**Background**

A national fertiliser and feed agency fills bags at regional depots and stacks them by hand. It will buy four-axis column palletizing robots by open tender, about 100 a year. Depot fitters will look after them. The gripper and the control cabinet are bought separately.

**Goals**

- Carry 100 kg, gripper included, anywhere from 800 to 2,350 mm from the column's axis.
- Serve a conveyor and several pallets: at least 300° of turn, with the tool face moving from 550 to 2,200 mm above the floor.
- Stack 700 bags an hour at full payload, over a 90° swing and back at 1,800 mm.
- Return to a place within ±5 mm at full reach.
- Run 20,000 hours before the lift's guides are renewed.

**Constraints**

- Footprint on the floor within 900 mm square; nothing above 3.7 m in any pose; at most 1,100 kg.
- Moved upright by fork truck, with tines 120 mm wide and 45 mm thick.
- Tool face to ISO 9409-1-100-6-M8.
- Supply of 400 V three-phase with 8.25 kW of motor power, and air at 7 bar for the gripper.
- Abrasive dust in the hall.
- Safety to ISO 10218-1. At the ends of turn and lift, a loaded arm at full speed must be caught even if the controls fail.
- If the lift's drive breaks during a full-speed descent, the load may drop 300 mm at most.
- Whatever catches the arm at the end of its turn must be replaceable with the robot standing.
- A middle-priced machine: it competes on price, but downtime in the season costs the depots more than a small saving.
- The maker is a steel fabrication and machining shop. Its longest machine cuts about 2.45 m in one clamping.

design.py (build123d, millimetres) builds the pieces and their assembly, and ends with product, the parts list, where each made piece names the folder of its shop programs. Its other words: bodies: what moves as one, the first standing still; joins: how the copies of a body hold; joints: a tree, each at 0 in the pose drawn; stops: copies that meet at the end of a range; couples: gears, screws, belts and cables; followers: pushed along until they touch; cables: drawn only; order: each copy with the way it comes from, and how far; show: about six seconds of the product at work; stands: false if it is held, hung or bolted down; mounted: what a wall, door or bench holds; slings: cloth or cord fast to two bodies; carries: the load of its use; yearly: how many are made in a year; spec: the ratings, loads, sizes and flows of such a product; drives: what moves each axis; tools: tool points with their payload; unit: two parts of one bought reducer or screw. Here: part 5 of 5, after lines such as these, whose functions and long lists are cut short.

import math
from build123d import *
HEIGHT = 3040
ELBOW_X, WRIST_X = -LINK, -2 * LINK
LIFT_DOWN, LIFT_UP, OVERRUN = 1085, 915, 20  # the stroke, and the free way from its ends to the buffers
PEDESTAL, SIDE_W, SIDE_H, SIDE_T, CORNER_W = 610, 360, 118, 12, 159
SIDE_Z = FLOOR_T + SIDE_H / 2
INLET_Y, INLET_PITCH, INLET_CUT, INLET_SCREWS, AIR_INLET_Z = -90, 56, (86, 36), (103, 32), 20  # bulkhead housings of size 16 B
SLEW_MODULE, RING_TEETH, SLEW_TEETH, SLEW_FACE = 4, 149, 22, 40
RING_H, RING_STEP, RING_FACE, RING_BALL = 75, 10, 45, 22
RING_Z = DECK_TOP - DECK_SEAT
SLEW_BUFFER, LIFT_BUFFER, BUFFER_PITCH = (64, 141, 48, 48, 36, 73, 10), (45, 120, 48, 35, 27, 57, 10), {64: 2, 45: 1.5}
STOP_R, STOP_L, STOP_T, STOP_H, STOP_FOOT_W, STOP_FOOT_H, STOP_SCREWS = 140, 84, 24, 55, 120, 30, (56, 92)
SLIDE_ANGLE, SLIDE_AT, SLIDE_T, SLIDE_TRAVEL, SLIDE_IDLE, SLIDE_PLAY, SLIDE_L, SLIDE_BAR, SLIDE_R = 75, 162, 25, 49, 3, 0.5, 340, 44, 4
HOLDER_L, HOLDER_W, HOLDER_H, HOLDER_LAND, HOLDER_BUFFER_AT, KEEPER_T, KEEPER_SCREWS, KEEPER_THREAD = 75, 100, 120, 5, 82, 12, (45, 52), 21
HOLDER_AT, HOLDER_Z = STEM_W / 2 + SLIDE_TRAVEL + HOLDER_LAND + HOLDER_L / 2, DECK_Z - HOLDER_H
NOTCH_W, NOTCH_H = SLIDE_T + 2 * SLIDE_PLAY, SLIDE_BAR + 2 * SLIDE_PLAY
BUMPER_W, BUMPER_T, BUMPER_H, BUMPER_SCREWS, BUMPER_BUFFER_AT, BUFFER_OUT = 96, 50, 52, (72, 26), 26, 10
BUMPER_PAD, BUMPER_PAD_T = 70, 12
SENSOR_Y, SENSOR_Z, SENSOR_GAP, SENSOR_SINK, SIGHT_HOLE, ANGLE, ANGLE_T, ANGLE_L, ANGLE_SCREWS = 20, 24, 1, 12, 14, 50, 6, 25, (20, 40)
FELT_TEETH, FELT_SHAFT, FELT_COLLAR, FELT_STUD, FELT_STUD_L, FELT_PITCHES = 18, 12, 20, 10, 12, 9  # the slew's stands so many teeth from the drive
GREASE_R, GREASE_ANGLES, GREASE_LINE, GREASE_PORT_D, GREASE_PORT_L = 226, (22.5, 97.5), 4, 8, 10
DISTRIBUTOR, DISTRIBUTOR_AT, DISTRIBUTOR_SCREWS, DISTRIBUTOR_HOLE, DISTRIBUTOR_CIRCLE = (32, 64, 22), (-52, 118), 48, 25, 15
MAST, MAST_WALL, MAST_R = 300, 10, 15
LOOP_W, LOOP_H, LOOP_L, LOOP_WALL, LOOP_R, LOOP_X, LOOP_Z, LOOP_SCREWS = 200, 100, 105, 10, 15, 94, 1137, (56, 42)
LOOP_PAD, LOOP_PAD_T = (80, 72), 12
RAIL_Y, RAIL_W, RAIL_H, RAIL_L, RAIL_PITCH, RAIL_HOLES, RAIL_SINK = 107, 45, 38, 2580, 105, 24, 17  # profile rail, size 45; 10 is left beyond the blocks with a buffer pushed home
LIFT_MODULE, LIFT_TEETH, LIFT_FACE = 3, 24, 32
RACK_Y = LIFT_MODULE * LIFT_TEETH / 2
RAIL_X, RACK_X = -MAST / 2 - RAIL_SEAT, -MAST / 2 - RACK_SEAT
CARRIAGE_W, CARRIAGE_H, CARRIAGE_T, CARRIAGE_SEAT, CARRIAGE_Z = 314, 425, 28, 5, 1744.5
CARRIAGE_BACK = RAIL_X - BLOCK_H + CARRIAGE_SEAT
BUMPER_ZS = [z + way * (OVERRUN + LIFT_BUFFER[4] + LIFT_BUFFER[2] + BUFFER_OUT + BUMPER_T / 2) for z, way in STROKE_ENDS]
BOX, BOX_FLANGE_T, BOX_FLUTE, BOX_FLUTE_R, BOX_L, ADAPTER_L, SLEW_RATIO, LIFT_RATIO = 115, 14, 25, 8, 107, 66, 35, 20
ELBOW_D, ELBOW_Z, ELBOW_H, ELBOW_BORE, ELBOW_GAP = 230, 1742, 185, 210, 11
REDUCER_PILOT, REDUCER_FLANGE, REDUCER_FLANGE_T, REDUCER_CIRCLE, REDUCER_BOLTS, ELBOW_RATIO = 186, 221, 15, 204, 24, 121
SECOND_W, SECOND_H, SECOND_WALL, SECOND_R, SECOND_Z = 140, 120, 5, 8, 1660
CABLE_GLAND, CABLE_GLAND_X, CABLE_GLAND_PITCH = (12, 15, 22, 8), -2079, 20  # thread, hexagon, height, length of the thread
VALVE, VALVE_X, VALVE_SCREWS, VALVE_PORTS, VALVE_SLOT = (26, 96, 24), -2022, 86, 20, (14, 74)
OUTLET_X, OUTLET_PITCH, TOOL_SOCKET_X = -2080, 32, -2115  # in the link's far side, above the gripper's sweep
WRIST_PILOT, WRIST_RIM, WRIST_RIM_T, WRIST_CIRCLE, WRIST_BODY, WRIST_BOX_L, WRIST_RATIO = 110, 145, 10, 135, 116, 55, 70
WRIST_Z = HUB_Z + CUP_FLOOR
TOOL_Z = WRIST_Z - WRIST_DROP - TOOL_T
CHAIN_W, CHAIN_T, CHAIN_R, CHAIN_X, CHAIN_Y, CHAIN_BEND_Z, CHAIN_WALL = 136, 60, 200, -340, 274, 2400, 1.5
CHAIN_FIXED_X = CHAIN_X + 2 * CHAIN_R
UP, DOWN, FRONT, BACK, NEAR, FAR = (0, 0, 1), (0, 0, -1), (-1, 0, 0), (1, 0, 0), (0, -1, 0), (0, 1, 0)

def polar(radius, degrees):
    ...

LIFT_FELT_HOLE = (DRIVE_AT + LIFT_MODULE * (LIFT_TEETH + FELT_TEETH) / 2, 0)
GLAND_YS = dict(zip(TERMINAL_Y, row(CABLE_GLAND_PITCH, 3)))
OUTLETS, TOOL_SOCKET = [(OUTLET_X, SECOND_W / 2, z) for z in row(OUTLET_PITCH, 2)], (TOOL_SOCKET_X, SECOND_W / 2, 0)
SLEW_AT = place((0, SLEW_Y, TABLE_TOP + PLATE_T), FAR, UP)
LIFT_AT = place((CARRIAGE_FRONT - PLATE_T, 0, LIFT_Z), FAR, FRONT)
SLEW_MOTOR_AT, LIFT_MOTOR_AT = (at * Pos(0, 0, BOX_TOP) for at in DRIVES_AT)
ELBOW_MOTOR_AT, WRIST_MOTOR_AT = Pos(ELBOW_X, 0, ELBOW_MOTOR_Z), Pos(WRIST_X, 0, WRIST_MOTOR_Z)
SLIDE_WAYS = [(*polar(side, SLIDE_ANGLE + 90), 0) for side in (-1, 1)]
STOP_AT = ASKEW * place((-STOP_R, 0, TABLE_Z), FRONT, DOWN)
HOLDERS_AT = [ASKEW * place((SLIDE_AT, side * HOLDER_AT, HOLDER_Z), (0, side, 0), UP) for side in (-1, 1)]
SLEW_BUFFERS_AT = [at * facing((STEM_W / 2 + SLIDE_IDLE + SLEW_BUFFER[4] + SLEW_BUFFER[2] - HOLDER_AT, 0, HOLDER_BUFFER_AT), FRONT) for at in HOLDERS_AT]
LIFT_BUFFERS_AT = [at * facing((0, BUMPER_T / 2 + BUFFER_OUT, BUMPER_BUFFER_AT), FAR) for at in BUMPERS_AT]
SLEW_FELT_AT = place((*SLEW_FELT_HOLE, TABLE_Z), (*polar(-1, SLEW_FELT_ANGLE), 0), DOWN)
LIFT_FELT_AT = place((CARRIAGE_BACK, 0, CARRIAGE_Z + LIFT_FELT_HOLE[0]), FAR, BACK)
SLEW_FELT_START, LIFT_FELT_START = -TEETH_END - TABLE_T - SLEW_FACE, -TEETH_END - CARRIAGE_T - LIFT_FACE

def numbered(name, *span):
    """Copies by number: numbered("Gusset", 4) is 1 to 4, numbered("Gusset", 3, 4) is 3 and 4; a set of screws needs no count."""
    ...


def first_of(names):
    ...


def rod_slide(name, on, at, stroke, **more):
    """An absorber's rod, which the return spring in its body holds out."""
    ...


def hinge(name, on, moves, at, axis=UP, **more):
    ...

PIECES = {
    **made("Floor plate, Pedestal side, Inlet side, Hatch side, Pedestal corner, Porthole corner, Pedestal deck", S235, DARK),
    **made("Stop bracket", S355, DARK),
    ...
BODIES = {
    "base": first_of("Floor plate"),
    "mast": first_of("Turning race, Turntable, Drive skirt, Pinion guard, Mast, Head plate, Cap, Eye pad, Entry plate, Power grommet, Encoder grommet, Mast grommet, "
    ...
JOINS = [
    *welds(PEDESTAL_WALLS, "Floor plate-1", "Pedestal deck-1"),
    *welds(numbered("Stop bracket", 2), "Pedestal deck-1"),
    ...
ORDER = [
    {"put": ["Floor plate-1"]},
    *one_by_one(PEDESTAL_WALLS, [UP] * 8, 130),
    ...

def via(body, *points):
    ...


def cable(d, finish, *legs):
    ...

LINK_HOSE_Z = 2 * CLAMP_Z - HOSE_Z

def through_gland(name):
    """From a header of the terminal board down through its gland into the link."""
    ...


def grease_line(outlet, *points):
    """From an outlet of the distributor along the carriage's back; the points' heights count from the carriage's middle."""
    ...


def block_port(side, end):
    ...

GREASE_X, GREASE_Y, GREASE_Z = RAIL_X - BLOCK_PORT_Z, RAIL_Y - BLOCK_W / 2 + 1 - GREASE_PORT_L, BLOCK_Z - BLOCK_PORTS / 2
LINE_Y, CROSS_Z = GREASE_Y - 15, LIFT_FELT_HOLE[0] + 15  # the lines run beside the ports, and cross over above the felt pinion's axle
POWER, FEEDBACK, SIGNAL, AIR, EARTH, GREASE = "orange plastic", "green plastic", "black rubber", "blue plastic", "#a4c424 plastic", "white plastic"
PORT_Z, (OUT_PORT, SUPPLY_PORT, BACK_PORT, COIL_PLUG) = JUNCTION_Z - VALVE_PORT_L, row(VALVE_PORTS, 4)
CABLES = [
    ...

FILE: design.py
    cable(3, SIGNAL, via("second link", *through_gland("valve"), ((CABLE_GLAND_X + 14, GLAND_YS["valve"], PORT_Z - 28), BACK), ((VALVE_X - 20, COIL_PLUG, PORT_Z - 24), BACK),
                         ((VALVE_X, COIL_PLUG, PORT_Z), UP))),
    grease_line(3, ((GREASE_X, GREASE_Y, 28 - GREASE_Z), NEAR), ((GREASE_X, LINE_Y, 14 - GREASE_Z), DOWN), block_port(1, -1)),
    grease_line(2, ((CARRIAGE_BACK + LIFT_FELT_START / 2, FELT_COLLAR / 2 + GREASE_PORT_L, LIFT_FELT_HOLE[0]), NEAR)),
    grease_line(4, ((GREASE_X, 15, CROSS_Z), NEAR), ((GREASE_X, -LINE_Y, CROSS_Z - 35), DOWN), ((GREASE_X, -LINE_Y, 15 - GREASE_Z), DOWN), block_port(-1, -1)),
    grease_line(1, ((GREASE_X, 15, CROSS_Z + 7), NEAR), ((GREASE_X, -20, CROSS_Z + 7), NEAR), ((GREASE_X + 13, -LINE_Y, CROSS_Z + 35), UP),
                ((GREASE_X + 13, -LINE_Y, GREASE_Z - 18), UP), block_port(-1, 1)),
    grease_line(0, ((GREASE_X, LINE_Y + 20, DISTRIBUTOR_AT[0] + 8), NEAR), ((GREASE_X - 7, LINE_Y - 10, LINK_HOSE_Z), UP), ((GREASE_X, LINE_Y + 3, SENSOR_Z), UP),
                ((GREASE_X, LINE_Y, GREASE_Z - 16), UP), block_port(1, 1)),
]

product = {
    "name": "Four-axis column palletizing robot",
    "yearly": 100,
    "pieces": PIECES,
    "bodies": BODIES,
    "joins": JOINS,
    # The slew meets an absorber 2.4 degrees past its range, the lift a buffer 20 mm past; elbow and wrist have safety-rated limits only.
    "joints": [
        hinge("slew", "base", "mast", (0, 0, RING_Z + RING_H / 2), range=[-170, 170]),
        {"name": "lift", "type": "slide", "on": "mast", "moves": "first link", "at": [RAIL_X - RAIL_H / 2, 0, CARRIAGE_Z], "axis": list(UP), "range": [-LIFT_DOWN, LIFT_UP]},
        hinge("elbow", "first link", "second link", (ELBOW_X, 0, ELBOW_Z), range=[-145, 145]),
        hinge("wrist", "second link", "tool", (WRIST_X, 0, WRIST_Z), range=[-360, 360]),
        {"name": "chain bend", "type": "slide", "on": "mast", "moves": "chain bend", "at": [CHAIN_FIXED_X, CHAIN_Y, CHAIN_BEND_Z], "axis": list(UP), "range": [-LIFT_DOWN / 2, LIFT_UP / 2]},
        hinge("slew pinion", "mast", "slew pinion", SLEW_AT.position),
        hinge("slew rotor", "mast", "slew rotor", SLEW_MOTOR_AT.position),
        hinge("lift pinion", "first link", "lift pinion", LIFT_AT.position, BACK),
        hinge("lift rotor", "first link", "lift rotor", LIFT_MOTOR_AT.position, BACK),
        hinge("elbow rotor", "first link", "elbow rotor", ELBOW_MOTOR_AT.position),
        hinge("wrist rotor", "second link", "wrist rotor", WRIST_MOTOR_AT.position),
        hinge("slew felt", "mast", "slew felt", SLEW_FELT_AT.position),
        hinge("lift felt", "first link", "lift felt", LIFT_FELT_AT.position, BACK),
        {"name": "stop slide", "type": "slide", "on": "base", "moves": "stop slide", "at": [*polar(SLIDE_AT, SLIDE_ANGLE), HOLDER_Z + NOTCH_H / 2], "axis": list(SLIDE_WAYS[1]),
         "range": [-SLIDE_TRAVEL, SLIDE_TRAVEL]},
        *[rod_slide(name, "base", at, SLEW_BUFFER[2]) for name, at in zip(("near rod", "far rod"), SLEW_BUFFERS_AT)],
        *[rod_slide(name, "mast", at, LIFT_BUFFER[2], holds_by=[f"Lift buffer rod-{k}", f"Lift buffer-{k}"]) for k, name, at in zip((1, 2), ("lower rod", "upper rod"), LIFT_BUFFERS_AT)],
    ],
    "stops": [{"joint": "stop slide", "at": side * SLIDE_TRAVEL, "between": ["Stop slide-1", "Pedestal deck-1"]} for side in (-1, 1)],
    "followers": [{"joint": name, "between": [rod, "Stop slide-1"], "toward": -1} for name, rod in zip(("near rod", "far rod"), numbered("Slew buffer rod", 2))],
    "couples": [
        {"follows": "slew pinion", "drive": "slew", "ratio": RING_TEETH / SLEW_TEETH, "between": ["Slew pinion-1", "Fixed race-1"]},
        {"follows": "slew rotor", "drive": "slew pinion", "ratio": SLEW_RATIO, "between": first_of("Slew gearbox input, Slew gearbox output"), "unit": True},
        {"follows": "lift pinion", "drive": "lift", "ratio": -math.degrees(1 / RACK_Y), "between": ["Lift pinion-1", "Rack-1"]},
        {"follows": "lift rotor", "drive": "lift pinion", "ratio": LIFT_RATIO, "between": first_of("Lift gearbox input, Lift gearbox output"), "unit": True},
        {"follows": "chain bend", "drive": "lift", "ratio": 0.5, "between": ["Chain bend-1", "Chain end-1"], "cable": True},
        {"follows": "elbow rotor", "drive": "elbow", "ratio": ELBOW_RATIO, "between": ["Reducer input-1", "Reducer output-1"], "unit": True},
        {"follows": "wrist rotor", "drive": "wrist", "ratio": WRIST_RATIO, "between": ["Wrist input-1", "Wrist output-1"], "unit": True},
        {"follows": "slew felt", "drive": "slew", "ratio": RING_TEETH / FELT_TEETH, "between": ["Slew felt pinion-1", "Fixed race-1"]},
        {"follows": "lift felt", "drive": "lift pinion", "ratio": -LIFT_TEETH / FELT_TEETH, "between": ["Lift felt pinion-1", "Lift pinion-1"]},
    ],
    # Slew: 150 deg/s (5930 rpm, 790 N m) is for long swings. A swing of 90 degrees and back with 100 kg at 1800 mm, 800 times an hour, takes 890 N m rms.
    # Lift: the loaded arm's 3 kN is 73 % of the standing rating, and at 1100 mm/s (5840 rpm) the motor still gives 3050 N for good.
    "drives": [
        {"joint": "slew", "by": first_of("Slew stator, Slew rotor"), "rated": 1045, "peak": 2160, "speed": 150, "brake": True},  # 4.9 N m x 35 x 149 / 22 x 0.9
        {"joint": "lift", "by": first_of("Lift stator, Lift rotor"), "rated": 4130, "peak": 9000, "speed": 1100, "brake": True},  # 8 N m x 20 x 0.93 / 36 mm
        {"joint": "elbow", "by": first_of("Elbow stator, Elbow rotor"), "rated": 690, "peak": 1960, "speed": 120, "brake": True},  # 7.2 N m x 121 x 0.8
        {"joint": "wrist", "by": first_of("Wrist stator, Wrist rotor"), "rated": 150, "peak": 350, "speed": 250, "brake": True},  # 2.4 N m x 70 x 0.9
    ],
    "tools": [{"on": "Tool flange-1", "at": [WRIST_X, 0, TOOL_Z], "payload_kg": 100}],
    "slings": [["Lower way cover-1", "mast", "first link"], ["Upper way cover-1", "mast", "first link"],
               ["Fixed chain run-1", "mast", "chain bend"], ["Moving chain run-1", "chain bend", "first link"]],
    "cables": CABLES,
    "order": ORDER,
    # The way of one bag, from the conveyor over the pallet, down and back; the gripper is not part of the robot.
    # With 100 kg all the way the slew needs 1980 N m at most and 750 N m rms, the lift 4500 N and 3100 N rms.
    "show": [
        {"move": {"slew": -35, "lift": -600, "elbow": 70, "wrist": -35}, "seconds": 1.2},
        {"move": {"lift": -800}, "seconds": 0.65},
        {"move": {"lift": -550}, "seconds": 0.75},
        {"move": {"slew": 70, "lift": 400, "elbow": -40, "wrist": 150}, "seconds": 1.85},
        {"move": {"lift": 250}, "seconds": 0.55},
        {"move": {"slew": 0, "lift": 0, "elbow": 0, "wrist": 0}, "seconds": 1.6},
    ],
    "stands": False,
    "mounted": ["Floor plate-1"],
    "carries": [{"on": ["Tool flange-1"], "newtons": 1000}],
    "spec": {"size": [None, None, HEIGHT], "grams": 840000,
             "volts": 400, "watts": 8250, "mates": [["Tool flange-1", "PCD 100"]],
             "loads": [{"on": "Fork loop-1", "newtons": 4600, "way": list(UP), "at": [-LOOP_X, -MAST / 2 - LOOP_PAD_T - LOOP_W / 2, LOOP_Z + LOOP_H / 2 - LOOP_WALL]},
                       {"on": "Bumper block-1", "newtons": 30000, "way": list(DOWN), "at": [-MAST / 2 - BUMPER_PAD_T - BUMPER_BUFFER_AT, 0, BUMPER_ZS[0] + BUMPER_T / 2]},
                       {"on": "Stop block-1", "newtons": 105000, "way": list(SLIDE_WAYS[0]), "at": list((STOP_AT * Pos(SLIDE_AT - STOP_R, STOP_T / 2, (STOP_FOOT_H + STOP_H) / 2)).position)},
                       {"on": "Stop bracket-2", "newtons": 105000, "way": list(SLIDE_WAYS[1]), "at": list((HOLDERS_AT[1] * Pos(0, 0, HOLDER_BUFFER_AT)).position)}],
             "flows": [{"of": "air", "bar": 7, "in": [PEDESTAL / 2 + 12, 0, SIDE_Z + AIR_INLET_Z], "out": [OUTLET_X, SECOND_W / 2 + 12, SECOND_Z + OUTLETS[0][2]], "bore": 4}]},
}
